**Workbench with tool pegboard and shelving, for the home**

**Who and why**
- Hobbyists and home workers with one free stretch of wall, who want desk, tools and storage in a single unit.

**Use**
- Work area at least 1,050 x 580 mm, 740 ±20 mm high (normal desk height). The owner can sand and refinish it.
- Knee space at least 900 wide, 650 high and 220 mm deep.
- Two shelves above, at least 1 m long and 250 mm deep. Heights change without tools, in steps of 60 mm or less. A 5 mm upward bump must not free a shelf.
- Box storage below the worktop.
- Pegboard on either hand, for common hooks: 5 x 15 mm slots, 40 mm pitch, 15 mm free behind.
- Leads up to 12 mm thick run down behind the unit with its back to the wall.

**Loads, spread evenly**
- Worktop 75 kg, sag at most 4 mm.
- Upper shelves 20 kg each, front edge dropping at most 5 mm.
- Lower shelves 15 kg each.
- A 150 N knock at the foot of a front support, from any side.

**Place**
- Heated rooms, 30 to 65 % humidity.
- Floors up to 3 mm out of flat.
- The wall may steady the unit but not carry it. Wall screws are the buyer's.

**Limits**
- 1,350 wide, 780 deep, 2,100 mm high; 75 kg.
- Delivered in parts: none over 30 kg, 2 m long or 750 mm wide.
- Two people assemble it with hand tools in two hours.

**Business**
- 2,000 a year; factory cost at most €330.
- Maker: a mid-sized furniture firm with metal pressing, tube bending, welding, veneering, upholstery, solid-wood and panel machining, and wet and powder finishing. Outside suppliers cover castings, mouldings, extrusions, glass and hardware.

**Design reasoning**

## What the loads come to

A worktop to be sanded for years means solid wood. I take edge-glued ash, E about 12,000 MPa, in one 20 mm thickness for nearly every board, which also helps the cost.

- **Upper shelves.** On three supports, the middle one takes up to 5/8 of 200 N, or 125 N. Its centre of load is 151 mm in front of the support, giving 19 N·m a shelf.
- **Leg knock.** 150 N at the foot of a 711 mm leg gives 107 N·m at its top.
- **Humidity.** Wood worked at about 8 % moisture may gain 4 points. Ash then grows about 1.1 % across the grain.

## Where the weight stands

| Layout | Result |
|---|---|
| Four-legged table, shelves on the wall | The wall carries load: excluded |
| Three full-height ends, 250 mm deep to carry the shelves | The middle one leaves at most 780 - 250 = 530 mm of clear work depth, not 580 |
| Cabinet as deep as the worktop | No knee space |
| **Shallow cabinet behind, two legs in front, post frame at the rear** | 68 kg, 250 mm of knee depth |

The cabinet is 1,200 x 400 x 600 mm. Glued up it weighs about 23 kg (0.033 m³ x 700 kg/m³), so it can travel whole, and the buyer is spared its joints. A glued post frame would be 1,200 mm wide and break the 750 mm delivery limit, so the frame comes apart.

About 1,000 N comes down the cabinet's divider: 5/8 of the worktop's and upper shelves' loads, half of the lower shelves', and their own weight. Between corner feet 1,080 mm apart, the bottom alone would sag 1,000 x 1,080³ / (48 x 12,000 x 266,667) = 8.2 mm. A fifth foot goes under the middle.

## Posts that must not lean

Two loaded shelves bend the middle post forward, most of all in the top slots, 1,119 and 969 mm above the cabinet. With its track groove, a post 40 mm wide and 50 mm deep has I = 320,000 mm⁴. Bending above the cabinet slopes it by 19,000 x (1,119 + 969) / (12,000 x 320,000) = 0.0103 rad at the upper shelf, which is 3.1 mm at the shelf's front, and 5.0 mm once creep adds its usual 60 % indoors. A 40 mm square post with the same groove has I = 159,000 mm⁴ and would give 6.2 mm, over the 5 allowed even before creep. The extra depth adds 1.5 kg.

Three posts stand at 580 mm centres, tied by four rails. Each rail end has an M8 stud and a 10 mm dowel, which stops it turning. The stud reaches 60 mm into the rail. The pocket wall, half-moon washer and nut use 56 mm of that, and the 40 mm pocket leaves room for a 13 mm spanner.

Seven connector screws hold the frame to the cabinet's sides and divider. The posts stop 130 mm above the floor.

## Shelves that move but stay on

Pins between the posts would cut each shelf into short bays, and screws would need a tool. Slotted steel tracks with hooked brackets keep the shelves 1,200 mm long and move in 50 mm steps.

The hooks drop 8 mm behind the track's web, so a 5 mm bump does not free them. Each track stands on the squared end of its groove. Its screws therefore take the pull, not the weight.

## The front legs

| Leg joint | At 107 N·m |
|---|---|
| One central bolt | The leg levers on its 20 mm radius: 5.3 kN in the bolt |
| Square plate on the worktop alone | The worktop bends across its grain; if 200 mm of width shares it, 8 MPa, enough to split it |
| **Welded spigot, plate with a tang into the cabinet** | 157 MPa in the 19.05 mm spigot |

The tang reaches 60 mm in between the front stretcher and the worktop. It is not screwed there, so the worktop can swell. A forward knock, though, presses the tang on the stretcher and lifts the worktop, which still bends across its grain: the same 8 MPa. At the plate's screw row the stress is about 258 MPa, even counting the countersinks as missing metal. Both pieces are S355.

## Wood that grows

Worktop, bottom, sides and divider all swell front to back, so they move together. The back is three panels lapped at two seams. Each seam must take 597 mm x 1.1 % = 7 mm, and has 11 mm.

## Pegboard and leads

The 538 mm board sits on battens in a 540 mm bay, with 41 mm behind it to the line of the posts' rear faces. Both bays have the pilot holes. It is painted MDF: 4.8 mm of ash would warp and cost more. Each lower rail has a notch 16 mm deep at the rear for leads.

## Pieces and processes

| Pieces | Material | Process and what it asks |
|---|---|---|
| Worktop, shelves | Ash, 20 mm | Router, lacquer; rounded inside corners |
| Bottom, sides | Ash, 20 mm | Routed lying flat; dovetails with 8° flanks and round roots |
| Divider, stretchers | Ash, 20 mm | Sawn, drilled in a jig; the stretchers' groove and seats are routed |
| Back panels | Ash, 9 mm | Sawn, rebated on the router |
| Posts, rails, battens | Ash | Sawn, routed, drilled |
| Legs, corner feet | Ash, 40 mm | Turned; gentle tapers |
| Centre foot | Ash, 30 mm | Sawn rod, bored; out of sight, so not turned |
| Pegboard | MDF | Routed, painted |
| Tracks | S355, 1.9 mm | Slotted strip formed to a channel, painted |
| Shelf brackets | S355, 1.9 mm | Progressive die, zinc; 12,000 a year repay the tooling |
| Angle brackets | DC01, 1.9 mm | Progressive die, zinc |
| Leg plates, spigots | S355 | Laser-cut plate, sawn bar, welded, zinc |

Bought: screws, studs, nuts, threaded inserts, barrel nuts, half-moon washers, dowels, shelf pins, caps, levellers and wall straps. Laser cutting and zinc plating are in neither the maker's list nor the suppliers', so a source must be found.

## Order of assembly

1. Factory: glue the cabinet, drive the inserts, screw the tracks to the posts, weld the spigots and glue on the legs.
2. Buyer: fit the feet, the worktop with its angle brackets, and the cabinet shelves. Slide each tang into its seat and screw the leg plates on.
3. Join posts and rails, then screw the frame to the cabinet. One person holds it, or it stands on 130 mm blocks.
4. Screw the straps to the backs of the posts, push the unit back to the wall, level it, turn the straps out beside the posts and screw them to the wall.
5. Fit the battens and pegboard, hook in the brackets and screw on the shelves.

## Check against the brief

| Target | Verdict |
|---|---|
| Size, mass | Met: 1,204 x 705 x 1,870 mm, 68 kg |
| Work area, height | Met: about 1,200 x 640 mm flat, at 750 mm |
| Refinishing | Met: solid ash, 4 mm left above the insert holes |
| Knee space | Met: 1,040 wide, at least 723 high, 250 mm deep |
| Worktop 75 kg | Met by calculation: about 2.4 mm, or 3.8 with creep, even taking the front 250 mm strip alone between the legs |
| Upper shelves' size, steps, bump | Met: 1,200 x 300 mm, 50 mm steps, 8 mm lift |
| Upper shelves' drop | Open: in the top slots, with both shelves loaded, 5.0 mm with creep comes from the middle post bending above the cabinet alone, and play in the joints adds to it. The posts must be deeper or the top slots lower, and the drop then tested |
| Box storage, lower shelves 15 kg | Met by calculation: two open bays 570 mm wide, each with a shelf; 0.1 mm sag |
| Pegboard, leads | Met: either bay, 41 mm behind; 16 mm notch |
| Leg knock | Spigot and plate met by calculation; a forward knock may split the worktop, so a wider tang must first be held down to the stretcher, free to slide; weld, worktop, glue joint and leveller to be tested |
| Humidity | Met by calculation: 7 of 11 mm used at each back seam |
| Floor 3 mm out | Met: the corner feet, legs and centre foot all adjust at least 4 mm both ways. Fixed corner feet might need packing, so they take levellers like the legs', at the cost of four more levellers and inserts |
| Wall steadies only | Met: two straps; the floor carries the weight |
| Delivery | Met: 23 kg, 1,740 mm long, 650 mm wide |
| Assembly in two hours | To be tested |
| €330 | Not costed, which must be done before release; served by one main board thickness, die-made brackets, the MDF board, the plain centre foot and stock hardware |

Trade-offs, of which tipping and the unguided shelf stay open until the buyer's instructions warn of them:
- The unit needs its wall. I estimate that about 60 N pushing back at the upper shelf's edge starts an empty unit tipping backward; this is still to be tested. Strapping therefore comes before the shelves, and one person holds the unit until then.
- Knee depth suits short seated jobs, not a full day at a desk.
- No dowels locate the frame on the cabinet while its screws go in.
- A shelf is unguided once lifted clear, so it must be emptied first.

design.py (build123d, millimetres) builds the pieces and their assembly, and ends with product, the parts list, where each made piece names the folder of its shop programs. Its other words: bodies: what moves as one, the first standing still; joins: how the copies of a body hold; joints: a tree, each at 0 in the pose drawn; holds_by: the pair that keeps a setting, or hand, or load; lifts_off: kept on by its weight, or free to be pulled out; flexible: thin and springy; stops: copies that meet at the end of a range; order: each copy with the way it comes from, and how far; show: about six seconds of the product at work; comes_out: pulls right out; carries: the load of its use; yearly: how many are made in a year; spec: the ratings, loads, sizes and flows of such a product. Part 1 of 2:

FILE: design.py
"""Knock-down workbench in edge-glued ash, with a cabinet, a pegboard and two hook-in shelves."""
from math import radians, tan
from typing import NamedTuple

from build123d import *


# Boards and levels; y = 0 is the cabinet's rear face
T, WIDTH = 20, 1200
EDGE_BREAK, EDGE_R, GLUE_PLAY, DOWEL_ROOM = 1, 1.5, 0.1, 1
FOOT_H, CAB_H, CAB_D = 130, 600, 400
CAB_TOP = FOOT_H + CAB_H
INNER_X, INNER_H = WIDTH / 2 - T, CAB_H - 2 * T

# Worktop
TOP_W, TOP_D, TOP_R = 1204, 650, 10
BEVEL_H, BEVEL_ANGLE = 14, 30
BEVEL_W = BEVEL_H * tan(radians(BEVEL_ANGLE))

# Cabinet
TAILS, TAIL_PITCH, TAIL_TIP, TAIL_ANGLE, CORNER_R = 12, 32, 17, 8, 4
HOUSING, TAIL_T = 2, 12  # each side stands in a shallow housing, and its shoulder covers the sockets' round ends
TAIL_R, SOCKET_R = 3, 6.5  # both boards are routed lying flat, so the joint's corners are round
TAIL_H, TAIL_SLOPE = T - HOUSING, tan(radians(TAIL_ANGLE))
TAIL_ROOT = TAIL_TIP - 2 * TAIL_H * TAIL_SLOPE
DIVIDER_FRONT = -390
STRETCHER_W, STRETCHER_DOWELS = 80, (-20, 20)
STRETCHER_Y = (-STRETCHER_W / 2, STRETCHER_W / 2 - CAB_D)
TOP_SCREW_X = (-500, -150, 150, 500)
DOWEL_D, DOWEL_L, DOWEL_IN_FACE = 8, 30, 12
FACE_DOWEL = (DOWEL_D + GLUE_PLAY, DOWEL_IN_FACE + DOWEL_ROOM)  # hole diameter and depth
END_DOWEL = (DOWEL_D + GLUE_PLAY, DOWEL_L - DOWEL_IN_FACE + DOWEL_ROOM)
BACK_W, BACK_H, BACK_T, TONGUE, LAP = 398, 574, 9, 4.4, 24  # each lap leaves 11 to swell and 13 to shrink
GROOVE_W, GROOVE_DEPTH, SIDE_GROOVE_DEPTH, TONGUE_ROOM = 5, 7.5, 4, 0.5
GROOVE_Y, GROOVE_L = TONGUE / 2 - BACK_T, WIDTH - T
BACK_X, BACK_Z = INNER_X + SIDE_GROOVE_DEPTH - BACK_W / 2, FOOT_H + T - GROOVE_DEPTH + BACK_H / 2
CAB_SHELF_W, CAB_SHELF_D, CAB_SHELF_FRONT, CAB_SHELF_Z = 569, 373, -385, 430
PIN_D, PIN_L, PIN_HOLE, PIN_Y, PIN_PITCH = 5, 16, 5.1, (-50, -346), 32  # system 32 shelf pins
CAB_SHELF_X, CAB_SHELF_Y = (INNER_X + T / 2) / 2, CAB_SHELF_FRONT + CAB_SHELF_D / 2
SEAT_W, SEAT_L = 5.5, 9  # recesses that trap the pins

# Feet and legs
LEG_D, LEG_L, LEG_X, LEG_Y = 40, 711, 540, -590  # the levellers stand on the same floor as the corner feet's, with travel both ways
TIP_D, KNEE_D, KNEE_H, TAPER_H, RING_R = 27, 36, 40, 118, 1
TAPER = [(TIP_D / 2, 0), (KNEE_D / 2, KNEE_H), (LEG_D / 2, TAPER_H)]
PLATE_W, PLATE_T, PLATE_R, PLATE_PITCH, PLATE_HOLE = 90, 6.35, 8, 60, 9.5
TANG_W, TANG_START, TANG_END = 30, 180, 250  # the plate's tang carries the leg's moment back to the cabinet
TANG_SEAT_W, TANG_SEAT_DEPTH = 34, 7  # it lies free between stretcher and worktop, so that the top can swell
SPIGOT_D, SPIGOT_L, SPIGOT_IN_PLATE, SPIGOT_HOLE = 19.05, 140, 5, 19.3
SPIGOT_BORE, SPIGOT_BORE_DEPTH, BEAD_D, BEAD_H = 19.45, 138, 30, 6  # a 49/64 inch bore in the leg, and room in it for the weld
LEG_Z = CAB_TOP - PLATE_T - LEG_L
FEET = [(x, y) for x in (-LEG_X, LEG_X) for y in (-40, -360)]
BARREL_D, BARREL_L, BARREL_DROP, BARREL_PLAY, FOOT_BORE_DEPTH = 12, 20, 25, 0.5, 40  # M8 barrel nut
FOOT_Z = FOOT_H - TAPER_H  # room below the corner feet for the same levellers as the legs'
PROP_D, PROP_L, PROP_Y, PROP_BORE_DEPTH = 30, 118, -CAB_D / 2, 32  # centre foot
LEG_PAD_D, LEG_PAD_T, LEG_STUD_L, LEG_BORE_DEPTH = 23, 6, 25, 28
PROP_PAD_D, PROP_PAD_T, PROP_STUD_L, PROP_ROD_L = 28, 8, 30, 40
PROP_Z = FOOT_H - PROP_L

# Frame
POST, POST_D, POST_L, POST_PITCH = 40, 50, 1740, 580  # deeper than wide, against the shelves' pull; the rails stay 40 deep
POST_X, BAY_X = (-POST_PITCH, 0, POST_PITCH), (-POST_PITCH / 2, POST_PITCH / 2)
HEIGHT = FOOT_H + POST_L
RAIL_L, RAIL_H, LOWER_RAIL_TOP = POST_PITCH - POST, 55, 755
RAIL_Z = (LOWER_RAIL_TOP - RAIL_H / 2, HEIGHT - RAIL_H / 2)
NOTCH_X, NOTCH_L, NOTCH_DEPTH, NOTCH_R = -24, 164, 16, 24  # cable notch in the lower rails
NOTCH_RUN = (NOTCH_R ** 2 - (NOTCH_R - NOTCH_DEPTH) ** 2) ** 0.5  # length of each curved end
STUD_L, STUD_Y = 75, 25  # in the solid wood behind the track's groove
RAIL_DOWEL_D, RAIL_DOWEL_L, RAIL_DOWEL_IN_POST = 10, 40, 14
RAIL_DOWEL_Y, RAIL_DOWEL_DROP = 31, 18  # below and behind the stud
POCKET_D, POCKET_DEPTH, POCKET_IN = 40, 32, 60  # room for a 13 spanner; takes a stock 40 cover cap
MOON_T, MOON_W, CAP_SKIRT, CAP_RIBS = 9, 16, 6, 0.8
OUTER_FIX_Z, MIDDLE_FIX_Z = (200, 660), (200, 430, 660)
FIX_D, FIX_SHANK, FIX_HEAD, FIX_HEAD_H, FIX_PILOT = 7, 58, 12, 2, 5  # 7 x 60 connector screw
FIX_GRIP, FIX_PLAY = 28, 1  # wood under the head, which a hex key's short leg reaches, and room round the screw
FIX_DEPTH = FIX_SHANK - FIX_GRIP + 2
STRAP_W, STRAP_L, STRAP_T, STRAP_Z, STRAP_END = 20, 150, 1.5, 1770, 12

# Steel: tracks, shelf brackets and angle brackets
SHEET, BEND_R, SHEET_CORNER = 1.9, 2.9, 3
TRACK_W, TRACK_DEPTH, TRACK_L, TRACK_PLAY = 17, 14, 1100, 0.8
TRACK_Z = HEIGHT - TRACK_L
SLOT_W, SLOT_L, SLOT_PITCH, SLOT_R = 3, 28, 50, 0.3
SLOT_Z = [SLOT_PITCH * (i + 0.5) for i in range(TRACK_L // SLOT_PITCH)]
TRACK_SCREW_Z = (50, 550, 1050)
TRACK_SCREW_D, TRACK_SCREW_L, TRACK_HOLE, TRACK_SINK, TRACK_PILOT = 3.5, 35, 4.6, 7, 2.5
TRACK_GROOVE_W, GROOVE_R = TRACK_W + TRACK_PLAY, 3.5
RELIEF_W = 3.5  # a cross cut squares the groove's end for the track to stand on
RUN_OUT_Z, RUN_OUT_DEPTH = 740, 2  # on the outer posts the groove runs on below the track
ARM_L, ARM_TIP, ARM_ROOT, HEEL_W, HEEL_ROOT = 250, 12, 28, 15, 22
HOOK_TOP, NECK_H, HOOK_DROP, HOOK_GAP, HOOK_LEAD, HOOK_REACH = 6, 12, 8, 2.6, 2, 11.5
LIFT = HOOK_DROP + 3  # the lower hook's taller neck meets the top of its slot here
HEEL_H = HOOK_TOP + NECK_H + SLOT_PITCH + LIFT + 2  # at full lift the heel still bears on the web and cannot enter a slot
HOOK_SET = 0.55  # the upper hook's play lies in front of the track, so that the shelf hangs level
FLANGE_W, FLANGE_START = 22, 3
ARM_SCREW_X, ARM_SCREW_Y = 12, (-65, -225)
ARM_HOLE, ARM_SLOT_L = 5.5, 9  # wide holes let each bracket find its track before it is screwed tight
ANGLE_LEG, ANGLE_W, ANGLE_HOLE, ANGLE_Y = 30, 20, 20, (-140, -260)

# Shelves and pegboard
SHELF_D, SHELF_R, SHELF_GAP = 300, 5, 1
SHELF_Z = [TRACK_Z + SLOT_Z[i] - SLOT_L / 2 + NECK_H + HOOK_TOP for i in (9, 16)]
REBATE_H, REBATE_W, REBATE_STOP, REBATE_R = 9, 14, 10, 6.5  # relief under the front edge
PEG_W, PEG_H, PEG_T, PEG_Z = 538, 460, 4.8, 988
PEG_SLOT_W, PEG_SLOT_L, PEG_GRID, PEG_COLUMNS, PEG_ROWS = 5, 15, 20, 25, 20
CABLE_D, CABLE_X, CABLE_Z = 45, 180, -150
PEG_SCREW_Z, PEG_HOLE = (-192, 0, 192), 5
BATTEN, BATTEN_L, BATTEN_Y, BATTEN_SCREW_L, BATTEN_SCREW_Z = 18, 430, 18, 30, (-180, 30, 180)
BATTEN_X = (RAIL_L - BATTEN) / 2

# Holes for the standard fasteners
CLEAR_4, SINK_4, PILOT_4, PILOT_DEPTH = 4.5, 8, 2.8, 15
CLEAR_8, SINK_8, PLATE_SCREW_L, TOP_SCREW_L, FOOT_SCREW_L = 9, 17.9, 20, 30, 55  # ISO 10642 M8
INSERT_L, INSERT_DEPTH, INSERT_8, INSERT_8_HOLE, INSERT_6, INSERT_6_HOLE = 15, 16, 12, 10.5, 10, 8.5  # slim inserts for hardwood

UP, DOWN, FRONT, REAR, LEFT, RIGHT = (0, 0, 1), (0, 0, -1), (0, -1, 0), (0, 1, 0), (-1, 0, 0), (1, 0, 0)
BOTH = (-1, 1)
ON_FLOOR, FROM_REAR = (Align.CENTER, Align.CENTER, Align.MIN), (Align.CENTER, Align.MAX, Align.MIN)

TAIL_Y = [(i - (TAILS - 1) / 2) * TAIL_PITCH - CAB_D / 2 for i in range(TAILS)]
TOP_SCREWS = [(x, y) for x in TOP_SCREW_X for y in STRETCHER_Y]
PLATE_SCREWS = [(i * PLATE_PITCH / 2, j * PLATE_PITCH / 2) for i in BOTH for j in BOTH]
PLATE_INSERTS = [(s * LEG_X + x, LEG_Y + y) for s in BOTH for x, y in PLATE_SCREWS]
END_DOWEL_Y = [y + dy for y in STRETCHER_Y for dy in STRETCHER_DOWELS]
PIN_HOLES = [(y, CAB_SHELF_Z + i * PIN_PITCH) for y in PIN_Y for i in (-1, 0, 1)]
PIN_SEATS = [(s * CAB_SHELF_W / 2, y - CAB_SHELF_Y) for s in BOTH for y in PIN_Y]
PEG_FIELD = [((c - (PEG_COLUMNS - 1) / 2) * PEG_GRID, (r - (PEG_ROWS - 1) / 2) * PEG_GRID)
             for r in range(PEG_ROWS) for c in range(r % 2, PEG_COLUMNS, 2)]
PEG_SLOTS = [(x, z) for x, z in PEG_FIELD if abs(abs(x) - CABLE_X) + abs(z - CABLE_Z) > PEG_GRID]


class Holes(NamedTuple):
    """Like holes: their mouths, the way they run, their size, and the countersink's diameter."""
    name: str
    at: list
    along: tuple
    d: float
    depth: float
    sink: float = 0
    through: bool = False


def seat(at, along):
    """The place of a hole or fastener whose -z points along the given way."""
    return Plane(at, z_dir=-Vector(along)).location


def drill(patterns):
    for h in patterns:
        with Locations(*[seat(p, h.along) for p in h.at]):
            if h.sink:
                CounterSinkHole(h.d / 2, h.sink / 2, h.depth, 90)
            else:
                Hole(h.d / 2, h.depth)


def rounded(corners):
    """A face from corners (u, v, radius)."""
    with BuildSketch() as face:
        with BuildLine():
            Polyline([c[:2] for c in corners], close=True)
        make_face()
        for u, v, r in corners:
            if r:
                fillet(face.vertices().sort_by_distance((u, v, 0))[0], r)
    return face.sketch


def worktop_holes():
    return [Holes("M8 inserts", [(x, y, 0) for x, y in TOP_SCREWS + PLATE_INSERTS], UP, INSERT_8_HOLE, INSERT_DEPTH),
            Holes("angle bracket pilots", [(s * (INNER_X - ANGLE_HOLE), y, 0) for s in BOTH for y in ANGLE_Y],
                  UP, PILOT_4, PILOT_DEPTH)]


def make_worktop():
    with BuildPart() as top:
        Box(TOP_W, TOP_D, T, align=FROM_REAR)
        fillet(top.edges().filter_by(Axis.Z).group_by(Axis.Y)[0], TOP_R)
        chamfer(top.faces().filter_by(Axis.Z).edges(), EDGE_BREAK)
        with BuildSketch(Plane.YZ):
            Polygon((-TOP_D, T - BEVEL_H), (BEVEL_W - TOP_D, T), (-TOP_D, T), align=None)
        extrude(amount=TOP_W / 2, both=True, mode=Mode.SUBTRACT)
        drill(worktop_holes())
    return top.part


def tail_outline():
    """Corners (y, z, radius) of one tail, from the middle of one gap to the middle of the next."""
    half = [(TAIL_TIP / 2, 0, 0), (TAIL_ROOT / 2, TAIL_H, TAIL_R), (TAIL_PITCH / 2, TAIL_H, 0)]
    return [(-y, z, r) for y, z, r in reversed(half)] + half


def bottom_holes():
    return [Holes("foot screws", [(x, y, T) for x, y in FEET], DOWN, CLEAR_8, T, SINK_8, True),
            Holes("divider dowels", [(0, y, T) for y in STRETCHER_Y], DOWN, *FACE_DOWEL),
            Holes("centre foot insert", [(0, PROP_Y, 0)], UP, INSERT_8_HOLE, INSERT_DEPTH)]


def make_bottom():
    with BuildPart() as bottom:
        Box(WIDTH, CAB_D, T, align=FROM_REAR)
        fillet(bottom.edges().filter_by(Axis.X), EDGE_R)
        end = [(WIDTH / 2, 0, CORNER_R), (WIDTH / 2, TAIL_H, 0), (INNER_X, TAIL_H, 0), (INNER_X, T, 0)]
        with BuildSketch(Plane.XZ):
            add(rounded(end + [(-x, z, r) for x, z, r in reversed(end)]))
        extrude(amount=CAB_D, mode=Mode.INTERSECT)
        with BuildSketch(), Locations(*[(s * WIDTH / 2, y) for s in BOTH for y in TAIL_Y]):
            RectangleRounded(2 * (TAIL_T + SOCKET_R), TAIL_TIP + GLUE_PLAY, SOCKET_R)
        extrude(amount=TAIL_H, taper=TAIL_ANGLE, mode=Mode.SUBTRACT)
        rims = bottom.edges().filter_by_position(Axis.Z, TAIL_H - 0.1, TAIL_H + 0.1).filter_by_position(Axis.Y, 1 - CAB_D, -1)
        fillet([e for e in rims if INNER_X + 1 < abs(e.center().X) < WIDTH / 2 - 1], TAIL_R)
        with BuildSketch(Plane.XY.offset(T)), Locations((0, GROOVE_Y)):
            SlotOverall(GROOVE_L, GROOVE_W)
        extrude(amount=-GROOVE_DEPTH, mode=Mode.SUBTRACT)
        drill(bottom_holes())
    return bottom.part


def side_holes(end):
    out = (end, 0, 0)
    return [Holes("stretcher dowels", [(0, y, CAB_H - T / 2) for y in END_DOWEL_Y], out, *FACE_DOWEL),
            Holes("shelf pins", [(0, y, z - FOOT_H) for y, z in PIN_HOLES], out, PIN_HOLE, PIN_L / 2),
            Holes("angle bracket pilots", [(0, y, CAB_H - ANGLE_HOLE) for y in ANGLE_Y], out, PILOT_4, PILOT_DEPTH),
            Holes("post screws", [(end * T / 2, 0, z - FOOT_H) for z in OUTER_FIX_Z], FRONT, FIX_PILOT, FIX_DEPTH)]


def make_side(end):
    """end is -1 for the left side and 1 for the right; x = 0 is the inner face."""
    with BuildPart() as side:
        with Locations((end * T / 2, 0, 0)):
            Box(T, CAB_D, CAB_H, align=FROM_REAR)
        fillet(side.edges().filter_by(Axis.Z), EDGE_R)
        Box(2 * (T - TAIL_T), CAB_D, TAIL_H, align=FROM_REAR, mode=Mode.SUBTRACT)
        with BuildSketch(Plane.YZ):
            Rectangle(CAB_D, TAIL_H, align=(Align.MAX, Align.MIN))
            with Locations(*[(y, 0) for y in TAIL_Y]):
                add(rounded([*tail_outline(), (0, T, 0)]), mode=Mode.SUBTRACT)
        extrude(amount=end * T, mode=Mode.SUBTRACT)
        fillet(side.edges().filter_by(Axis.Y).group_by(Axis.Z)[0].group_by(Axis((0, 0, 0), (end, 0, 0)))[-1], CORNER_R)
        with Locations((0, GROOVE_Y, 0)):
            Box(2 * SIDE_GROOVE_DEPTH, GROOVE_W, CAB_H, align=ON_FLOOR, mode=Mode.SUBTRACT)
        drill(side_holes(end))
    return side.part


def divider_holes():
    base = FOOT_H + T
    return [*[Holes("shelf pins", [(s * T / 2, y, z - base) for y, z in PIN_HOLES], (-s, 0, 0), PIN_HOLE, PIN_L / 2) for s in BOTH],
            Holes("lower dowels", [(0, y, 0) for y in STRETCHER_Y], UP, *END_DOWEL),
            Holes("upper dowels", [(0, y, INNER_H) for y in STRETCHER_Y], DOWN, *END_DOWEL),
            Holes("post screws", [(0, -BACK_T, z - base) for z in MIDDLE_FIX_Z], FRONT, FIX_PILOT, FIX_DEPTH - BACK_T)]


def make_divider():
    with BuildPart() as divider:
        with Locations((0, -BACK_T, 0)):
            Box(T, -DIVIDER_FRONT - BACK_T, INNER_H, align=FROM_REAR)
        fillet(divider.edges().filter_by(Axis.Z), EDGE_R)
        drill(divider_holes())
    return divider.part


def stretcher_holes():
    return [Holes("worktop screws", [(x, 0, 0) for x in TOP_SCREW_X], UP, CLEAR_8, T, SINK_8, True),
            Holes("divider dowel", [(0, 0, 0)], UP, *FACE_DOWEL),
            *[Holes("end dowels", [(s * INNER_X, y, T / 2) for y in STRETCHER_DOWELS], (-s, 0, 0), *END_DOWEL) for s in BOTH]]


def make_stretcher(rear):
    """The rear one is grooved for the backs, the front one has seats for the leg plates' tangs."""
    with BuildPart() as stretcher:
        Box(2 * INNER_X, STRETCHER_W, T, align=ON_FLOOR)
        fillet(stretcher.edges().filter_by(Axis.X), EDGE_R)
        if rear:
            with Locations((0, GROOVE_Y - STRETCHER_Y[0], 0)):
                Box(WIDTH, GROOVE_W, GROOVE_DEPTH, align=ON_FLOOR, mode=Mode.SUBTRACT)
        else:
            with Locations(*[(s * LEG_X, 0, T) for s in BOTH]):
                Box(TANG_SEAT_W, STRETCHER_W, 2 * TANG_SEAT_DEPTH, mode=Mode.SUBTRACT)
        drill(stretcher_holes())
    return stretcher.part


def make_outer_back():
    """Rebated all round on its rear face; the lap is at +x."""
    edge = SIDE_GROOVE_DEPTH + TONGUE_ROOM
    with BuildPart() as back:
        with BuildSketch(Plane.XZ.offset(BACK_T)):
            Rectangle(BACK_W, BACK_H)
        extrude(amount=-TONGUE)
        with BuildSketch(Plane.XZ), Locations(((edge - LAP) / 2, 0)):
            Rectangle(BACK_W - edge - LAP, BACK_H - 2 * (GROOVE_DEPTH + TONGUE_ROOM))
        extrude(amount=BACK_T)
    return back.part


def middle_back_holes():
    return [Holes("post screws", [(0, 0, z - BACK_Z) for z in MIDDLE_FIX_Z], FRONT, FIX_D + FIX_PLAY, BACK_T, through=True)]


def make_middle_back():
    """Tongues at top and bottom, and laps behind the outer panels."""
    rebate = BACK_T - TONGUE
    with BuildPart() as back:
        with BuildSketch(Plane.XZ):
            Rectangle(BACK_W, BACK_H)
        extrude(amount=BACK_T)
        with Locations(*[(0, 0, s * BACK_H / 2) for s in BOTH]):
            Box(BACK_W, 2 * rebate, 2 * (GROOVE_DEPTH + TONGUE_ROOM), mode=Mode.SUBTRACT)
        with Locations(*[(s * BACK_W / 2, -BACK_T, 0) for s in BOTH]):
            Box(2 * LAP, 2 * rebate, BACK_H, mode=Mode.SUBTRACT)
        drill(middle_back_holes())
    return back.part


def make_cabinet_shelf():
    with BuildPart() as shelf:
        Box(CAB_SHELF_W, CAB_SHELF_D, T, align=ON_FLOOR)
        fillet(shelf.edges().filter_by(Axis.X), EDGE_R)
        with BuildSketch(), Locations(*PIN_SEATS):
            SlotOverall(2 * SEAT_L, SEAT_W)
        extrude(amount=PIN_D / 2, mode=Mode.SUBTRACT)
    return shelf.part


def foot_holes():
    return [Holes("M6 insert", [(0, 0, 0)], UP, INSERT_6_HOLE, LEG_BORE_DEPTH),
            Holes("barrel nut", [(0, LEG_D / 2, TAPER_H - BARREL_DROP)], FRONT, BARREL_D + BARREL_PLAY, (LEG_D + BARREL_L) / 2),
            Holes("screw", [(0, 0, TAPER_H)], DOWN, CLEAR_8, FOOT_BORE_DEPTH)]


def make_foot():
    with BuildPart() as foot:
        with BuildSketch(Plane.XZ):
            Polygon((0, 0), *TAPER, (0, TAPER_H), align=None)
            with Locations(TAPER[1]):
                Circle(RING_R, mode=Mode.SUBTRACT)
        revolve(axis=Axis.Z)
        drill(foot_holes())
    return foot.part


def leg_holes():
    return [Holes("M6 insert", [(0, 0, 0)], UP, INSERT_6_HOLE, LEG_BORE_DEPTH),
            Holes("weld bead", [(0, 0, LEG_L)], DOWN, BEAD_D, BEAD_H),
            Holes("spigot", [(0, 0, LEG_L)], DOWN, SPIGOT_BORE, SPIGOT_BORE_DEPTH)]


def make_leg():
    with BuildPart() as leg:
        with BuildSketch(Plane.XZ):
            Polygon((0, 0), *TAPER, (LEG_D / 2, LEG_L), (0, LEG_L), align=None)
            with Locations(*TAPER[1:]):
                Circle(RING_R, mode=Mode.SUBTRACT)
        revolve(axis=Axis.Z)
        drill(leg_holes())
    return leg.part


def leg_plate_holes():
    return [Holes("worktop screws", [(x, y, 0) for x, y in PLATE_SCREWS], UP, PLATE_HOLE, PLATE_T, SINK_8, True)]

def leg_plate_outline():
    """Corners (x, y, radius), clockwise: a square about the leg, which tapers to the tang."""
    half = [(-PLATE_W / 2, -PLATE_W / 2), (-PLATE_W / 2, PLATE_W / 2), (-TANG_W / 2, TANG_START), (-TANG_W / 2, TANG_END)]
    return [(x, y, PLATE_R) for x, y in half] + [(-x, y, PLATE_R) for x, y in reversed(half)]


def make_leg_plate():
    with BuildPart() as plate:
        with BuildSketch():
            add(rounded(leg_plate_outline()))
            Circle(SPIGOT_HOLE / 2, mode=Mode.SUBTRACT)
        extrude(amount=PLATE_T, dir=UP)
        drill(leg_plate_holes())
    return plate.part

def make_leg_spigot():
    with BuildPart() as spigot:
        Cylinder(SPIGOT_D / 2, SPIGOT_L, align=ON_FLOOR)
    return spigot.part


def centre_foot_holes():
    return [Holes("leveller insert", [(0, 0, 0)], UP, INSERT_8_HOLE, PROP_BORE_DEPTH),
            Holes("stud insert", [(0, 0, PROP_L)], DOWN, INSERT_8_HOLE, PROP_BORE_DEPTH)]


def make_centre_foot():
    with BuildPart() as foot:
        Cylinder(PROP_D / 2, PROP_L, align=ON_FLOOR)
        drill(centre_foot_holes())
    return foot.part


def post_fixings(end):
    """Where the connector screws pass the post, as (x, height above the floor)."""
    return [(end * (POST - T) / 2, z) for z in (OUTER_FIX_Z if end else MIDDLE_FIX_Z)]


def post_holes(end):
    fixings = post_fixings(end)
    patterns = [
        Holes("track pilots", [(0, TRACK_DEPTH, TRACK_Z + z - FOOT_H) for z in TRACK_SCREW_Z], REAR, TRACK_PILOT, TRACK_SCREW_L - TRACK_DEPTH + 1),
        Holes("connector counterbores", [(x, POST_D, z - FOOT_H) for x, z in fixings], FRONT, FIX_HEAD + FIX_PLAY, POST_D - FIX_GRIP),
        Holes("connector screws", [(x, 0, z - FOOT_H) for x, z in fixings], REAR, FIX_D + FIX_PLAY, FIX_GRIP + 3)]
    if end:
        patterns.append(Holes("strap pilot", [(0, POST_D, STRAP_Z - FOOT_H)], FRONT, PILOT_4, PILOT_DEPTH))
    for s in [-end] if end else BOTH:
        x, inward = s * POST / 2, (-s, 0, 0)
        patterns += [
            Holes("M8 inserts", [(x, STUD_Y, z - FOOT_H) for z in RAIL_Z], inward, INSERT_8_HOLE, INSERT_DEPTH),
            Holes("rail dowels", [(x, RAIL_DOWEL_Y, z - RAIL_DOWEL_DROP - FOOT_H) for z in RAIL_Z], inward, RAIL_DOWEL_D, RAIL_DOWEL_IN_POST + DOWEL_ROOM),
            Holes("batten pilots", [(x, BATTEN_Y, PEG_Z + z - FOOT_H) for z in BATTEN_SCREW_Z], inward, PILOT_4, BATTEN_SCREW_L - BATTEN + 1)]
    return patterns


def make_post(end):
    """end is -1, 0 or 1 for the left, middle and right post."""
    with BuildPart() as post:
        Box(POST, POST_D, POST_L, align=(Align.CENTER, Align.MIN, Align.MIN))
        fillet(post.edges().filter_by(Axis.Z), EDGE_R)
        with BuildSketch(Plane.XZ), Locations((0, TRACK_Z - FOOT_H)):
            RectangleRounded(TRACK_GROOVE_W, POST_L, GROOVE_R, align=(Align.CENTER, Align.MIN))
            SlotOverall(TRACK_GROOVE_W + RELIEF_W, RELIEF_W, align=(Align.CENTER, Align.MIN))
        extrude(amount=-TRACK_DEPTH, mode=Mode.SUBTRACT)
        if end:
            with BuildSketch(Plane.XZ), Locations((0, RUN_OUT_Z - FOOT_H)):
                RectangleRounded(TRACK_GROOVE_W, POST_L, GROOVE_R, align=(Align.CENTER, Align.MIN))
            extrude(amount=-RUN_OUT_DEPTH, mode=Mode.SUBTRACT)
        drill(post_holes(end))
    return post.part


def rail_holes():
    patterns = [Holes("connector pockets", [(s * (RAIL_L / 2 - POCKET_IN), POST, 0) for s in BOTH], FRONT, POCKET_D, POCKET_DEPTH)]
    for s in BOTH:
        x, inward = s * RAIL_L / 2, (-s, 0, 0)
        patterns += [Holes("stud", [(x, STUD_Y, 0)], inward, CLEAR_8, POCKET_IN - POCKET_D / 4),
                     Holes("dowel", [(x, RAIL_DOWEL_Y, -RAIL_DOWEL_DROP)], inward, RAIL_DOWEL_D, RAIL_DOWEL_L - RAIL_DOWEL_IN_POST + DOWEL_ROOM)]
    return patterns


def make_rail(notched):
    with BuildPart() as rail:
        Box(RAIL_L, POST, RAIL_H, align=(Align.CENTER, Align.MIN, Align.CENTER))
        fillet(rail.edges().filter_by(Axis.X), EDGE_R)
        if notched:
            with BuildSketch(), Locations((NOTCH_X, POST - NOTCH_DEPTH + NOTCH_R)):
                SlotCenterToCenter(NOTCH_L - 2 * NOTCH_RUN, 2 * NOTCH_R)
            extrude(amount=RAIL_H / 2, both=True, mode=Mode.SUBTRACT)
        drill(rail_holes())
    return rail.part


def shelf_holes():
    xs = [s * x for s in BOTH for x in (ARM_SCREW_X, POST_PITCH - ARM_SCREW_X)]
    return [Holes("bracket pilots", [(x, y + SHELF_GAP, 0) for x in xs for y in ARM_SCREW_Y], UP, PILOT_4, PILOT_DEPTH)]


def make_shelf():
    with BuildPart() as shelf:
        Box(WIDTH, SHELF_D, T, align=FROM_REAR)
        fillet(shelf.edges().filter_by(Axis.Z).group_by(Axis.Y)[0], SHELF_R)
        chamfer(shelf.faces().filter_by(Axis.Z).edges(), EDGE_BREAK)
        with BuildSketch(), Locations((0, -SHELF_D)):
            RectangleRounded(WIDTH - 2 * REBATE_STOP, 2 * REBATE_W, REBATE_R)
        extrude(amount=REBATE_H, mode=Mode.SUBTRACT)
        drill(shelf_holes())
    return shelf.part


def batten_holes():
    return [Holes("post screws", [(BATTEN / 2, 0, z) for z in BATTEN_SCREW_Z], LEFT, CLEAR_4, BATTEN, SINK_4, True),
            Holes("pegboard pilots", [(0, -BATTEN / 2, z) for z in PEG_SCREW_Z], REAR, PILOT_4, BATTEN, through=True)]


def make_batten():
    with BuildPart() as batten:
        Box(BATTEN, BATTEN, BATTEN_L)
        drill(batten_holes())
    return batten.part


def pegboard_holes():
    return [Holes("screws", [(s * BATTEN_X, -PEG_T, z) for s in BOTH for z in PEG_SCREW_Z], REAR, PEG_HOLE, PEG_T, through=True)]


def make_pegboard():
    with BuildPart() as board:
        with BuildSketch(Plane.XZ):
            Rectangle(PEG_W, PEG_H)
            with Locations(*PEG_SLOTS):  # for hooks of the 5 x 15, 40 grid system
                SlotOverall(PEG_SLOT_L, PEG_SLOT_W, rotation=90, mode=Mode.SUBTRACT)
            with Locations(*[(s * CABLE_X, CABLE_Z) for s in BOTH]):
                Circle(CABLE_D / 2, mode=Mode.SUBTRACT)
        extrude(amount=PEG_T)
        drill(pegboard_holes())
    return board.part


def track_holes():
    return [Holes("screws", [(0, 0, z) for z in TRACK_SCREW_Z], REAR, TRACK_HOLE, SHEET, TRACK_SINK, True)]


def make_track():
    with BuildPart() as track:
        with BuildSketch():
            for inset, mode in (0, Mode.ADD), (SHEET, Mode.SUBTRACT):
                x, r = TRACK_W / 2 - inset, BEND_R + SHEET - inset
                add(rounded([(-x, inset, r), (x, inset, r), (x, TRACK_DEPTH, 0), (-x, TRACK_DEPTH, 0)]), mode=mode)
        extrude(amount=TRACK_L)
        with BuildSketch(Plane.XZ), Locations(*[(0, z) for z in SLOT_Z]):
            RectangleRounded(SLOT_W, SLOT_L, SLOT_R)
        extrude(amount=-SHEET, mode=Mode.SUBTRACT)
        drill(track_holes())
    return track.part


def bent_section(across, down):
    """A strip bent over at the top, with its outer corner at the origin."""
    return rounded([(0, 0, BEND_R + SHEET), (0, -down, 0), (SHEET, -down, 0), (SHEET, -SHEET, BEND_R), (across, -SHEET, 0), (across, 0, 0)])


def bracket_outline(top):
    """Corners (y, z, radius) of the blade with its two hooks; the flange joins it at the height top."""
    corners = [(-ARM_L, top, 0), (-ARM_L, -ARM_TIP, 3), (-HEEL_ROOT, -ARM_ROOT, 5), (-HEEL_W, -HEEL_H, 3), (0, -HEEL_H, 1)]
    for y, neck, height in (0, -HOOK_TOP - NECK_H - SLOT_PITCH, SLOT_L - LIFT), (-HOOK_SET, -HOOK_TOP - NECK_H, NECK_H):
        z, tip = neck + height, neck - HOOK_DROP
        corners += [(y, neck, 0), (y + HOOK_GAP, neck, 0.2), (y + HOOK_GAP, tip + HOOK_DROP / 2, 0), (y + HOOK_GAP + HOOK_LEAD, tip, 1),
                    (HOOK_REACH, tip, 2), (HOOK_REACH, z, 2), (0, z, 0)]
    return corners[:-1] + [(-FLANGE_START, -HOOK_TOP, 1), (-FLANGE_START, top, 0)]


def make_bracket(hand):
    """hand is 1 where the flange points to +x, and -1 for its mirror image."""
    with BuildPart() as bracket:
        with BuildSketch(Plane.YZ):
            add(rounded(bracket_outline(-BEND_R - SHEET)))
        extrude(amount=SHEET / 2, both=True)
        with BuildSketch(Plane.XZ.offset(FLANGE_START)), Locations((-SHEET / 2, 0)):
            add(bent_section(FLANGE_W, HOOK_TOP))
        extrude(amount=ARM_L - FLANGE_START)
        fillet(bracket.edges().filter_by(Axis.Z).group_by(Axis.X)[-1], SHEET_CORNER)
        with BuildSketch():
            with Locations((ARM_SCREW_X, ARM_SCREW_Y[0])):
                Circle(ARM_HOLE / 2)
            with Locations((ARM_SCREW_X, ARM_SCREW_Y[1])):  # lets the shelf swell
                SlotOverall(ARM_SLOT_L, ARM_HOLE, rotation=90)
        extrude(amount=-SHEET, mode=Mode.SUBTRACT)
        if hand < 0:
            mirror(about=Plane.YZ, mode=Mode.REPLACE)
    return bracket.part


def make_angle_bracket():
    with BuildPart() as angle:
        with BuildSketch(Plane.XZ):
            add(bent_section(ANGLE_LEG, ANGLE_LEG))
        extrude(amount=ANGLE_W / 2, both=True)
        ends = angle.edges().filter_by(Axis.Z).group_by(Axis.X)[-1] + angle.edges().filter_by(Axis.X).group_by(Axis.Z)[0]
        fillet(ends, SHEET_CORNER)
        drill([Holes("worktop screw", [(ANGLE_HOLE, 0, 0)], DOWN, CLEAR_4, SHEET),
               Holes("side screw", [(0, 0, -ANGLE_HOLE)], RIGHT, CLEAR_4, SHEET)])
    return angle.part


# Bought hardware: the origin is on the bearing face, and the shank points to -z
def make_turned(*profile):
    with BuildPart() as piece:
        with BuildSketch(Plane.XZ):
            Polygon(*profile, align=None)
        revolve(axis=Axis.Z)
    return piece.part


def make_rod(d, length):
    return make_turned((0, 0), (0, -length), (d / 2, -length), (d / 2, 0))


def make_pin():
    with BuildPart() as pin:
        Cylinder(PIN_D / 2, PIN_L, align=ON_FLOOR)
    return pin.part


def make_headed(d, length, head, height):
    return make_turned((0, height), (0, -length), (d / 2, -length), (d / 2, 0), (head / 2, 0), (head / 2, height))


def make_countersunk(length):
    with BuildPart() as screw:
        add(make_turned((0, 0), (0, -length), (4, -length), (4, 4 - SINK_8 / 2), (SINK_8 / 2, 0)))
        with BuildSketch():
            RegularPolygon(2.5, 6, major_radius=False)
        extrude(amount=-3.5, mode=Mode.SUBTRACT)
    return screw.part


def make_wood_screw(d, length):
    return make_turned((0, 0), (0, -length), (d / 2, 1.2 * d - length), (d / 2, -d / 2), (d, 0))


def make_pan_screw():
    return make_turned((0, 3.3), (0, -16), (0.4, -16), (2, -12.8), (2, 0), (3.8, 0), (3.8, 1.9), (2.5, 3.3))


def make_connector_screw():
    with BuildPart() as screw:
        add(make_headed(FIX_D, FIX_SHANK, FIX_HEAD, FIX_HEAD_H))
        with BuildSketch(Plane.XY.offset(FIX_HEAD_H)):
            RegularPolygon(2, 6, major_radius=False)
        extrude(amount=-3, mode=Mode.SUBTRACT)
    return screw.part


def make_insert(thread, outer):
    return make_turned((thread / 2, 0), (thread / 2, -INSERT_L), (outer / 2, -INSERT_L), (outer / 2, 0))


def make_nut():
    with BuildPart() as nut:
        with BuildSketch():
            RegularPolygon(6.5, 6, major_radius=False)
            Circle(4, mode=Mode.SUBTRACT)
        extrude(amount=6.8)
    return nut.part


def make_barrel_nut():
    with BuildPart() as nut:
        Cylinder(BARREL_D / 2, BARREL_L, rotation=(90, 0, 0))
        Hole(4)
    return nut.part


def make_half_moon():
    """The origin is on the pocket's axis, and the curved back looks to +x."""
    with BuildPart() as moon:
        Cylinder(POCKET_D / 2, MOON_W, rotation=(90, 0, 0))
        split(bisect_by=Plane.YZ.offset(POCKET_D / 2 - MOON_T))
        Cylinder(CLEAR_8 / 2, POCKET_D, rotation=(0, 90, 0), mode=Mode.SUBTRACT)
    return moon.part


def make_cap():
    r = (POCKET_D + CAP_RIBS) / 2
    return make_turned((0, 1), (0, 0), (r - 1.2, 0), (r - 1.2, -CAP_SKIRT), (r, -CAP_SKIRT), (r, 0), (r + 2, 0), (r + 2, 1))


def make_strap():
    with BuildPart() as strap:
        with BuildSketch(Plane.XZ):
            with Locations((0, STRAP_END - STRAP_L / 2)):
                RectangleRounded(STRAP_W, STRAP_L, 5)
            with Locations((0, 0), (0, 2 * STRAP_END - STRAP_L)):  # the lower eye goes to the wall
                Circle(CLEAR_4 / 2, mode=Mode.SUBTRACT)
        extrude(amount=-STRAP_T)
    return strap.part


# Rail ends as (x, z, way into the post): those that look left come first
RAIL_ENDS = [(x + s * RAIL_L / 2, z, s) for s in BOTH for x in BAY_X for z in RAIL_Z]
BRACKETS = [(x, z, hand) for z, middle in zip(SHELF_Z, BOTH) for x, hand in zip(POST_X, (1, middle, -1))]

if __name__ == "__main__":
    outer_back, cabinet_shelf, foot, leg, plate = make_outer_back(), make_cabinet_shelf(), make_foot(), make_leg(), make_leg_plate()
    top_rail, lower_rail, shelf, batten, track = make_rail(False), make_rail(True), make_shelf(), make_batten(), make_track()
    left_bracket, right_bracket, angle = make_bracket(1), make_bracket(-1), make_angle_bracket()
    dowel, rail_dowel, pin = make_rod(DOWEL_D, DOWEL_L), make_rod(RAIL_DOWEL_D, RAIL_DOWEL_L), make_pin()
    insert, leg_insert = make_insert(8, INSERT_8), make_insert(6, INSERT_6)
    top_screw, foot_screw, pan_screw, connector = make_countersunk(TOP_SCREW_L), make_countersunk(FOOT_SCREW_L), make_pan_screw(), make_connector_screw()
    track_screw, batten_screw = make_wood_screw(TRACK_SCREW_D, TRACK_SCREW_L), make_wood_screw(4, BATTEN_SCREW_L)
    stud, nut, moon, cap, barrel, strap = make_rod(8, STUD_L), make_nut(), make_half_moon(), make_cap(), make_barrel_nut(), make_strap()
    plate_screw, spigot = make_countersunk(PLATE_SCREW_L), make_leg_spigot()
    leveller = make_headed(6, LEG_STUD_L, LEG_PAD_D, LEG_PAD_T)
    turned = {1: Rot(0, 0, 0), -1: Rot(0, 0, 180)}
    peg_y = BATTEN_Y - BATTEN / 2
    assembly = Compound(children=[
        Pos(0, 0, FOOT_H) * make_bottom(),  # Bottom-1
        Pos(-INNER_X, 0, FOOT_H) * make_side(-1),  # Left side-1
        Pos(INNER_X, 0, FOOT_H) * make_side(1),  # Right side-1
        Pos(0, 0, FOOT_H + T) * make_divider(),  # Divider-1
        Pos(0, STRETCHER_Y[0], CAB_TOP - T) * make_stretcher(True),  # Rear stretcher-1
        Pos(0, STRETCHER_Y[1], CAB_TOP - T) * make_stretcher(False),  # Front stretcher-1
        *[Pos(s * BACK_X, 0, BACK_Z) * Rot(0, 90 + 90 * s, 0) * outer_back for s in BOTH],  # Outer back
        Pos(0, 0, BACK_Z) * make_middle_back(),  # Middle back-1
        *[seat((0, y, z), way) * dowel for z, way in ((FOOT_H + T - DOWEL_IN_FACE, UP), (CAB_TOP - T + DOWEL_IN_FACE, DOWN)) for y in STRETCHER_Y],  # Divider dowel
        *[seat((s * (INNER_X + DOWEL_IN_FACE), y, CAB_TOP - T / 2), (-s, 0, 0)) * dowel for s in BOTH for y in END_DOWEL_Y],  # Stretcher dowel
        *[seat((x - PIN_L / 2, y, CAB_SHELF_Z), LEFT) * pin for x in (-INNER_X, -T / 2, T / 2, INNER_X) for y in PIN_Y],  # Shelf pin
        *[Pos(s * CAB_SHELF_X, CAB_SHELF_Y, CAB_SHELF_Z) * cabinet_shelf for s in BOTH],  # Cabinet shelf
        *[Pos(x, y, FOOT_Z) * foot for x, y in FEET],  # Foot
        *[Pos(x, y, FOOT_H - BARREL_DROP + BARREL_PLAY / 2) * barrel for x, y in FEET],  # Barrel nut
        *[Pos(x, y, FOOT_H + T) * foot_screw for x, y in FEET],  # Foot screw
        *[seat((x, y, FOOT_Z), UP) * leg_insert for x, y in FEET],  # Foot insert
        *[seat((x, y, LEG_PAD_T), UP) * leveller for x, y in FEET],  # Foot leveller
        Pos(0, PROP_Y, PROP_Z) * make_centre_foot(),  # Centre foot-1
        *[seat((0, PROP_Y, z), way) * insert for z, way in ((FOOT_H, UP), (FOOT_H, DOWN), (PROP_Z, UP))],  # Centre insert
        Pos(0, PROP_Y, FOOT_H + INSERT_L) * make_rod(8, PROP_ROD_L),  # Centre stud-1
        seat((0, PROP_Y, PROP_PAD_T), UP) * make_headed(8, PROP_STUD_L, PROP_PAD_D, PROP_PAD_T),  # Centre leveller-1
        Pos(0, 0, CAB_TOP) * make_worktop(),  # Worktop-1
        *[seat((x, y, CAB_TOP), UP) * insert for x, y in TOP_SCREWS + PLATE_INSERTS],  # Worktop insert
        *[seat((x, y, CAB_TOP - T), UP) * top_screw for x, y in TOP_SCREWS],  # Worktop screw
        *[Pos(s * INNER_X, y, CAB_TOP) * turned[-s] * angle for s in BOTH for y in ANGLE_Y],  # Angle bracket
        *[seat((s * (INNER_X - SHEET), y, CAB_TOP - ANGLE_HOLE), (s, 0, 0)) * pan_screw for s in BOTH for y in ANGLE_Y],  # Angle screw
        *[seat((s * (INNER_X - ANGLE_HOLE), y, CAB_TOP - SHEET), UP) * pan_screw for s in BOTH for y in ANGLE_Y],  # Angle screw
        *[Pos(s * LEG_X, LEG_Y, LEG_Z) * leg for s in BOTH],  # Leg
        *[Pos(s * LEG_X, LEG_Y, CAB_TOP - PLATE_T) * plate for s in BOTH],  # Leg plate
        *[Pos(s * LEG_X, LEG_Y, CAB_TOP - PLATE_T + SPIGOT_IN_PLATE - SPIGOT_L) * spigot for s in BOTH],  # Leg spigot
        *[seat((x, y, CAB_TOP - PLATE_T), UP) * plate_screw for x, y in PLATE_INSERTS],  # Plate screw
        *[seat((s * LEG_X, LEG_Y, LEG_Z), UP) * leg_insert for s in BOTH],  # Leg insert

        *[seat((s * LEG_X, LEG_Y, LEG_PAD_T), UP) * leveller for s in BOTH],  # Leg leveller
        Pos(-POST_PITCH, 0, FOOT_H) * make_post(-1),  # Left post-1
        Pos(0, 0, FOOT_H) * make_post(0),  # Middle post-1
        Pos(POST_PITCH, 0, FOOT_H) * make_post(1),  # Right post-1
        *[Pos(x, 0, TRACK_Z) * track for x in POST_X],  # Track
        *[seat((x, 0, TRACK_Z + z), REAR) * track_screw for x in POST_X for z in TRACK_SCREW_Z],  # Track screw
        *[Pos(x, 0, RAIL_Z[0]) * lower_rail for x in BAY_X],  # Lower rail
        *[Pos(x, 0, RAIL_Z[1]) * top_rail for x in BAY_X],  # Top rail
        *[seat((x, STUD_Y, z), (s, 0, 0)) * insert for x, z, s in RAIL_ENDS],  # Post insert

        *[seat((x + s * INSERT_L, STUD_Y, z), (-s, 0, 0)) * stud for x, z, s in RAIL_ENDS],  # Rail stud
        *[seat((x + s * RAIL_DOWEL_IN_POST, RAIL_DOWEL_Y, z - RAIL_DOWEL_DROP), (-s, 0, 0)) * rail_dowel for x, z, s in RAIL_ENDS],  # Rail dowel
        *[Pos(x - s * POCKET_IN, STUD_Y, z) * turned[s] * moon for x, z, s in RAIL_ENDS],  # Half-moon washer
        *[seat((x - s * (POCKET_IN - POCKET_D / 2 + MOON_T), STUD_Y, z), (s, 0, 0)) * nut for x, z, s in RAIL_ENDS],  # Rail nut
        *[seat((x - s * POCKET_IN, POST, z), FRONT) * cap for x, z, s in RAIL_ENDS],  # Pocket cap
        *[seat((end * POST_PITCH + x, FIX_GRIP, z), FRONT) * connector for end in (-1, 0, 1) for x, z in post_fixings(end)],  # Connector screw
        *[Pos(BAY_X[0] + s * BATTEN_X, BATTEN_Y, PEG_Z) * turned[-s] * batten for s in BOTH],  # Batten
        *[seat((BAY_X[0] + s * (RAIL_L / 2 - BATTEN), BATTEN_Y, PEG_Z + z), (s, 0, 0)) * batten_screw for s in BOTH for z in BATTEN_SCREW_Z],  # Batten screw
        Pos(BAY_X[0], peg_y, PEG_Z) * make_pegboard(),  # Pegboard-1
        *[seat((BAY_X[0] + s * BATTEN_X, peg_y - PEG_T, PEG_Z + z), REAR) * pan_screw for s in BOTH for z in PEG_SCREW_Z],  # Pegboard screw
        *[Pos(x, 0, z) * left_bracket for x, z, hand in BRACKETS if hand > 0],  # Left bracket
        *[Pos(x, 0, z) * right_bracket for x, z, hand in BRACKETS if hand < 0],  # Right bracket
        *[Pos(0, -SHELF_GAP, z) * shelf for z in SHELF_Z],  # Shelf
        *[seat((x + hand * ARM_SCREW_X, y, z - SHEET), UP) * pan_screw for x, z, hand in BRACKETS for y in ARM_SCREW_Y],  # Shelf screw
        *[Pos(s * POST_PITCH, POST_D, STRAP_Z) * strap for s in BOTH],  # Wall strap
        *[seat((s * POST_PITCH, POST_D + STRAP_T, STRAP_Z), FRONT) * pan_screw for s in BOTH],  # Strap screw
    ])


def copies(name, first, last):
    return [f"{name}-{i}" for i in range(first, last + 1)]


def put(names, way, travel):
    return {"put": [names] if isinstance(names, str) else names, "from": way, "travel": travel}


def reach_in(names, *moves):
    """A step through the cabinet's open front."""
    return {"put": names, "path": [*moves, [0, -TOP_D - 50, 0]]}


def tracked(post, number):
    return [{"put": [post]}, put(f"Track-{number}", FRONT, 30), put(copies("Track screw", 3 * number - 2, 3 * number), FRONT, 40)]


def made(name, material="ash", finish="ash"):
    return {name: {"folder": name.lower().replace(" ", "_"), "material": material, "finish": finish}}


def thread(male, d, pitch, start, stop):
    return {"male": male, "d": d, "pitch": pitch, "from": [0, 0, start], "to": [0, 0, stop]}


def bought(name, material, finish, *threads):
    return {"bought": name, "material": material, "finish": finish, "threads": list(threads)}


WOODEN = ["Worktop", "Bottom", "Left side", "Right side", "Divider", "Rear stretcher", "Front stretcher", "Outer back",
          "Middle back", "Cabinet shelf", "Foot", "Centre foot", "Leg", "Left post", "Middle post", "Right post",
          "Top rail", "Lower rail", "Shelf", "Batten"]
M8_INSERT = bought("screw-in insert for hardwood M8 x 15, 12 outside", "steel", "zinc steel", thread(False, 8, 1.25, 0, -INSERT_L), thread(True, INSERT_8, -2.5, 0, -INSERT_L))
M6_INSERT = bought("screw-in insert for wood M6 x 15", "steel", "zinc steel", thread(False, 6, 1, 0, -INSERT_L), thread(True, INSERT_6, -2.5, 0, -INSERT_L))
M6_LEVELLER = bought("levelling foot M6 x 25", "steel", "black plastic", thread(True, 6, 1, 0, -LEG_STUD_L))
PAN_SCREW = {"bought": "TAPPING 4x16"}
CARCASE_DOWEL = bought("fluted dowel 8 x 30", "beech", "beech")
SIDES, STRETCHERS = ["Left side-1", "Right side-1"], ["Rear stretcher-1", "Front stretcher-1"]
END_RAILS = ["Lower rail-1", "Top rail-1", "Lower rail-2", "Top rail-2"] * 2
ARMS = {"lower shelf": ["Left bracket-1", "Right bracket-1", "Right bracket-2"], "upper shelf": ["Left bracket-2", "Left bracket-3", "Right bracket-3"]}
LEVELLERS = [("left", -LEG_X, LEG_Y, 1, LEG_STUD_L, LEG_Z - LEG_PAD_T), ("right", LEG_X, LEG_Y, 1, LEG_STUD_L, LEG_Z - LEG_PAD_T),
             ("centre", 0, PROP_Y, 1.25, PROP_STUD_L, PROP_Z - PROP_PAD_T),
             *[(f"foot {i + 1}", x, y, 1, LEG_STUD_L, FOOT_Z - LEG_PAD_T) for i, (x, y) in enumerate(FEET)]]
POCKET_WAY = {s: [[-s * (POCKET_D / 2 + 0.5), 0, 0], [0, 40, 0]] for s in BOTH}

product = {
    "name": "Workbench with pegboard and shelves",
    "yearly": 2000,
    "pieces": {
        **{name: spec for wooden in WOODEN for name, spec in made(wooden).items()},
        **made("Pegboard", "MDF", "white paint"),
        **made("Track", "structural steel S355", "light grey paint"),
        **made("Left bracket", "structural steel S355", "zinc steel"),
        **made("Right bracket", "structural steel S355", "zinc steel"),
        **made("Leg plate", "structural steel S355", "zinc steel"),
        **made("Leg spigot", "structural steel S355", "zinc steel"),
        **made("Angle bracket", "steel DC01", "zinc steel"),
        "Divider dowel": CARCASE_DOWEL, "Stretcher dowel": CARCASE_DOWEL,
        "Rail dowel": bought("fluted dowel 10 x 40", "beech", "beech"),
        "Shelf pin": {"bought": "ISO2338 5x16"},
        "Worktop insert": M8_INSERT, "Post insert": M8_INSERT, "Centre insert": M8_INSERT,
        "Foot insert": M6_INSERT, "Leg insert": M6_INSERT,
        **{name: {"bought": f"ISO10642 M8x{length}", "finish": "zinc steel"} for name, length in (
            ("Plate screw", PLATE_SCREW_L), ("Worktop screw", TOP_SCREW_L), ("Foot screw", FOOT_SCREW_L))},
        "Angle screw": PAN_SCREW, "Pegboard screw": PAN_SCREW, "Shelf screw": PAN_SCREW, "Strap screw": PAN_SCREW,
        "Track screw": {"bought": "WOOD 3.5x35"}, "Batten screw": {"bought": "WOOD 4x30"},
        "Connector screw": bought("flat-head connector screw 7 x 60, head 12, hex socket 4", "steel", "zinc steel", thread(True, FIX_D, -3, -6, -FIX_SHANK)),
        "Rail stud": {"bought": "ROD M8x75"}, "Centre stud": {"bought": "ROD M8x40"}, "Rail nut": {"bought": "ISO4032 M8"},
        "Barrel nut": bought("barrel nut M8, 12 x 20", "steel", "zinc steel", thread(False, 8, 1.25, BARREL_D / 2, -BARREL_D / 2)),
        "Half-moon washer": bought("half-moon washer M8 for a 40 hole", "zinc", "zinc steel"),
        "Pocket cap": {**bought("cover cap for a 40 hole", "PP", "brown plastic"), "flexible": True},
        "Foot leveller": M6_LEVELLER, "Leg leveller": M6_LEVELLER,
        "Centre leveller": bought("levelling foot M8 x 30", "steel", "black plastic", thread(True, 8, 1.25, 0, -PROP_STUD_L)),
        "Wall strap": {**bought("anti-tip strap 20 x 150", "PA6", "white plastic"), "flexible": True},
    },
    "bodies": {
        "frame": ["Bottom-1"],
        "lower shelf": ["Shelf-1", *ARMS["lower shelf"], *copies("Shelf screw", 1, 6)],
        "upper shelf": ["Shelf-2", *ARMS["upper shelf"], *copies("Shelf screw", 7, 12)],
        "left leveller": ["Leg leveller-1"], "right leveller": ["Leg leveller-2"], "centre leveller": ["Centre leveller-1"],
        **{f"foot {i} leveller": [f"Foot leveller-{i}"] for i in range(1, 5)},
    },
    "joins": [
        *[["Bottom-1", side, "glue"] for side in SIDES],
        *[[f"Outer back-{i + 1}", side, "glue"] for i, side in enumerate(SIDES)],
        *[[d, host, "glue"] for d, other in zip(copies("Divider dowel", 1, 4), ["Bottom-1"] * 2 + STRETCHERS) for host in ("Divider-1", other)],
        *[[f"Stretcher dowel-{i + 1}", host, "glue"] for i in range(8) for host in (SIDES[i // 4], STRETCHERS[i // 2 % 2])],
        *[[f"Leg spigot-{i}", f"Leg plate-{i}", "weld"] for i in (1, 2)],  # 5 mm MIG fillet all round, squared in a jig
        *[[f"Leg spigot-{i}", f"Leg-{i}", "glue"] for i in (1, 2)],  # epoxy; the leg's end bears on the plate
        *[[f"Pocket cap-{i + 1}", rail, "press"] for i, rail in enumerate(END_RAILS)],
        *[[f"Cabinet shelf-{i // 4 + 1}", f"Shelf pin-{i + 1}", "rests"] for i in range(8)],
    ],
    "joints": [
        # Once lifted by HOOK_DROP a shelf is drawn forward and hooked in at any other slot; only the lift is listed
        *[{"name": f"unhook {body}", "type": "slide", "on": "frame", "moves": body, "at": [0, 0, z], "axis": UP, "range": [0, LIFT],
           "lifts_off": True, "holds_by": "hand"}
          for body, z in zip(("lower shelf", "upper shelf"), SHELF_Z)],
        # A leveller's range runs until it leaves its thread; in use it stays at least one diameter engaged
        *[{"name": f"level {side}", "type": "screw", "on": "frame", "moves": f"{side} leveller", "at": [x, y, 0], "axis": DOWN,
           "pitch": pitch, "range": [-360 * room / pitch, 360 * (length - room) / pitch], "comes_out": True}
          for side, x, y, pitch, length, room in LEVELLERS],
    ],
    "stops": [{"joint": f"unhook {body}", "at": at, "between": [arm, track]}
              for body, arms in ARMS.items() for arm, track in zip(arms, copies("Track", 1, 3)) for at in (0, LIFT)],
    "order": [  # the maker fits inserts, tracks and leg plates and glues the cabinet first; both stages stand as one list
        {"put": ["Bottom-1"]},
        put("Centre insert-1", DOWN, 20),
        put(copies("Divider dowel", 1, 2), UP, 20),
        put("Divider-1", UP, 30),
        put("Middle back-1", UP, 600),
        put(copies("Outer back", 1, 2), UP, 600),
        put(copies("Divider dowel", 3, 4), UP, 30),
        put(STRETCHERS, UP, 30),
        put(copies("Stretcher dowel", 1, 4), LEFT, 30), put("Left side-1", LEFT, 40),
        put(copies("Stretcher dowel", 5, 8), RIGHT, 30), put("Right side-1", RIGHT, 40),
        put(copies("Foot", 1, 4), DOWN, 20), put(copies("Barrel nut", 1, 4), REAR, 40),
        put(copies("Foot screw", 1, 4), UP, 60), put(copies("Foot insert", 1, 4), DOWN, 20), put(copies("Foot leveller", 1, 4), DOWN, 30),
        put("Centre stud-1", DOWN, 20),
        {"group": "centre foot", "steps": [{"put": ["Centre foot-1"]}, put("Centre insert-2", UP, 20), put("Centre insert-3", DOWN, 20)]},
        put("@centre foot", DOWN, 40), put("Centre leveller-1", DOWN, 40),
        {"group": "worktop", "steps": [{"put": ["Worktop-1"]}, put(copies("Worktop insert", 1, 16), DOWN, 20)]},
        put("@worktop", UP, 30), put(copies("Worktop screw", 1, 8), DOWN, 40),
        put(copies("Angle bracket", 1, 4), DOWN, 40),
        reach_in(copies("Angle screw", 1, 2), [20, 0, 0], [0, 0, -100]), reach_in(copies("Angle screw", 3, 4), [-20, 0, 0], [0, 0, -100]),
        reach_in(copies("Angle screw", 5, 8), [0, 0, -100]),
        reach_in(copies("Shelf pin", 1, 2) + copies("Shelf pin", 5, 6), [100, 0, 0]),
        reach_in(copies("Shelf pin", 3, 4) + copies("Shelf pin", 7, 8), [-100, 0, 0]),
        reach_in(copies("Cabinet shelf", 1, 2), [0, 0, 10]),
        *[step for i in (1, 2) for step in (
            {"group": f"leg {i}", "steps": [{"put": [f"Leg plate-{i}"]}, put(f"Leg spigot-{i}", DOWN, 20),
                                            put(f"Leg-{i}", DOWN, SPIGOT_L), put(f"Leg insert-{i}", DOWN, 20)]},
            put(f"@leg {i}", FRONT, TANG_END + PLATE_W))],
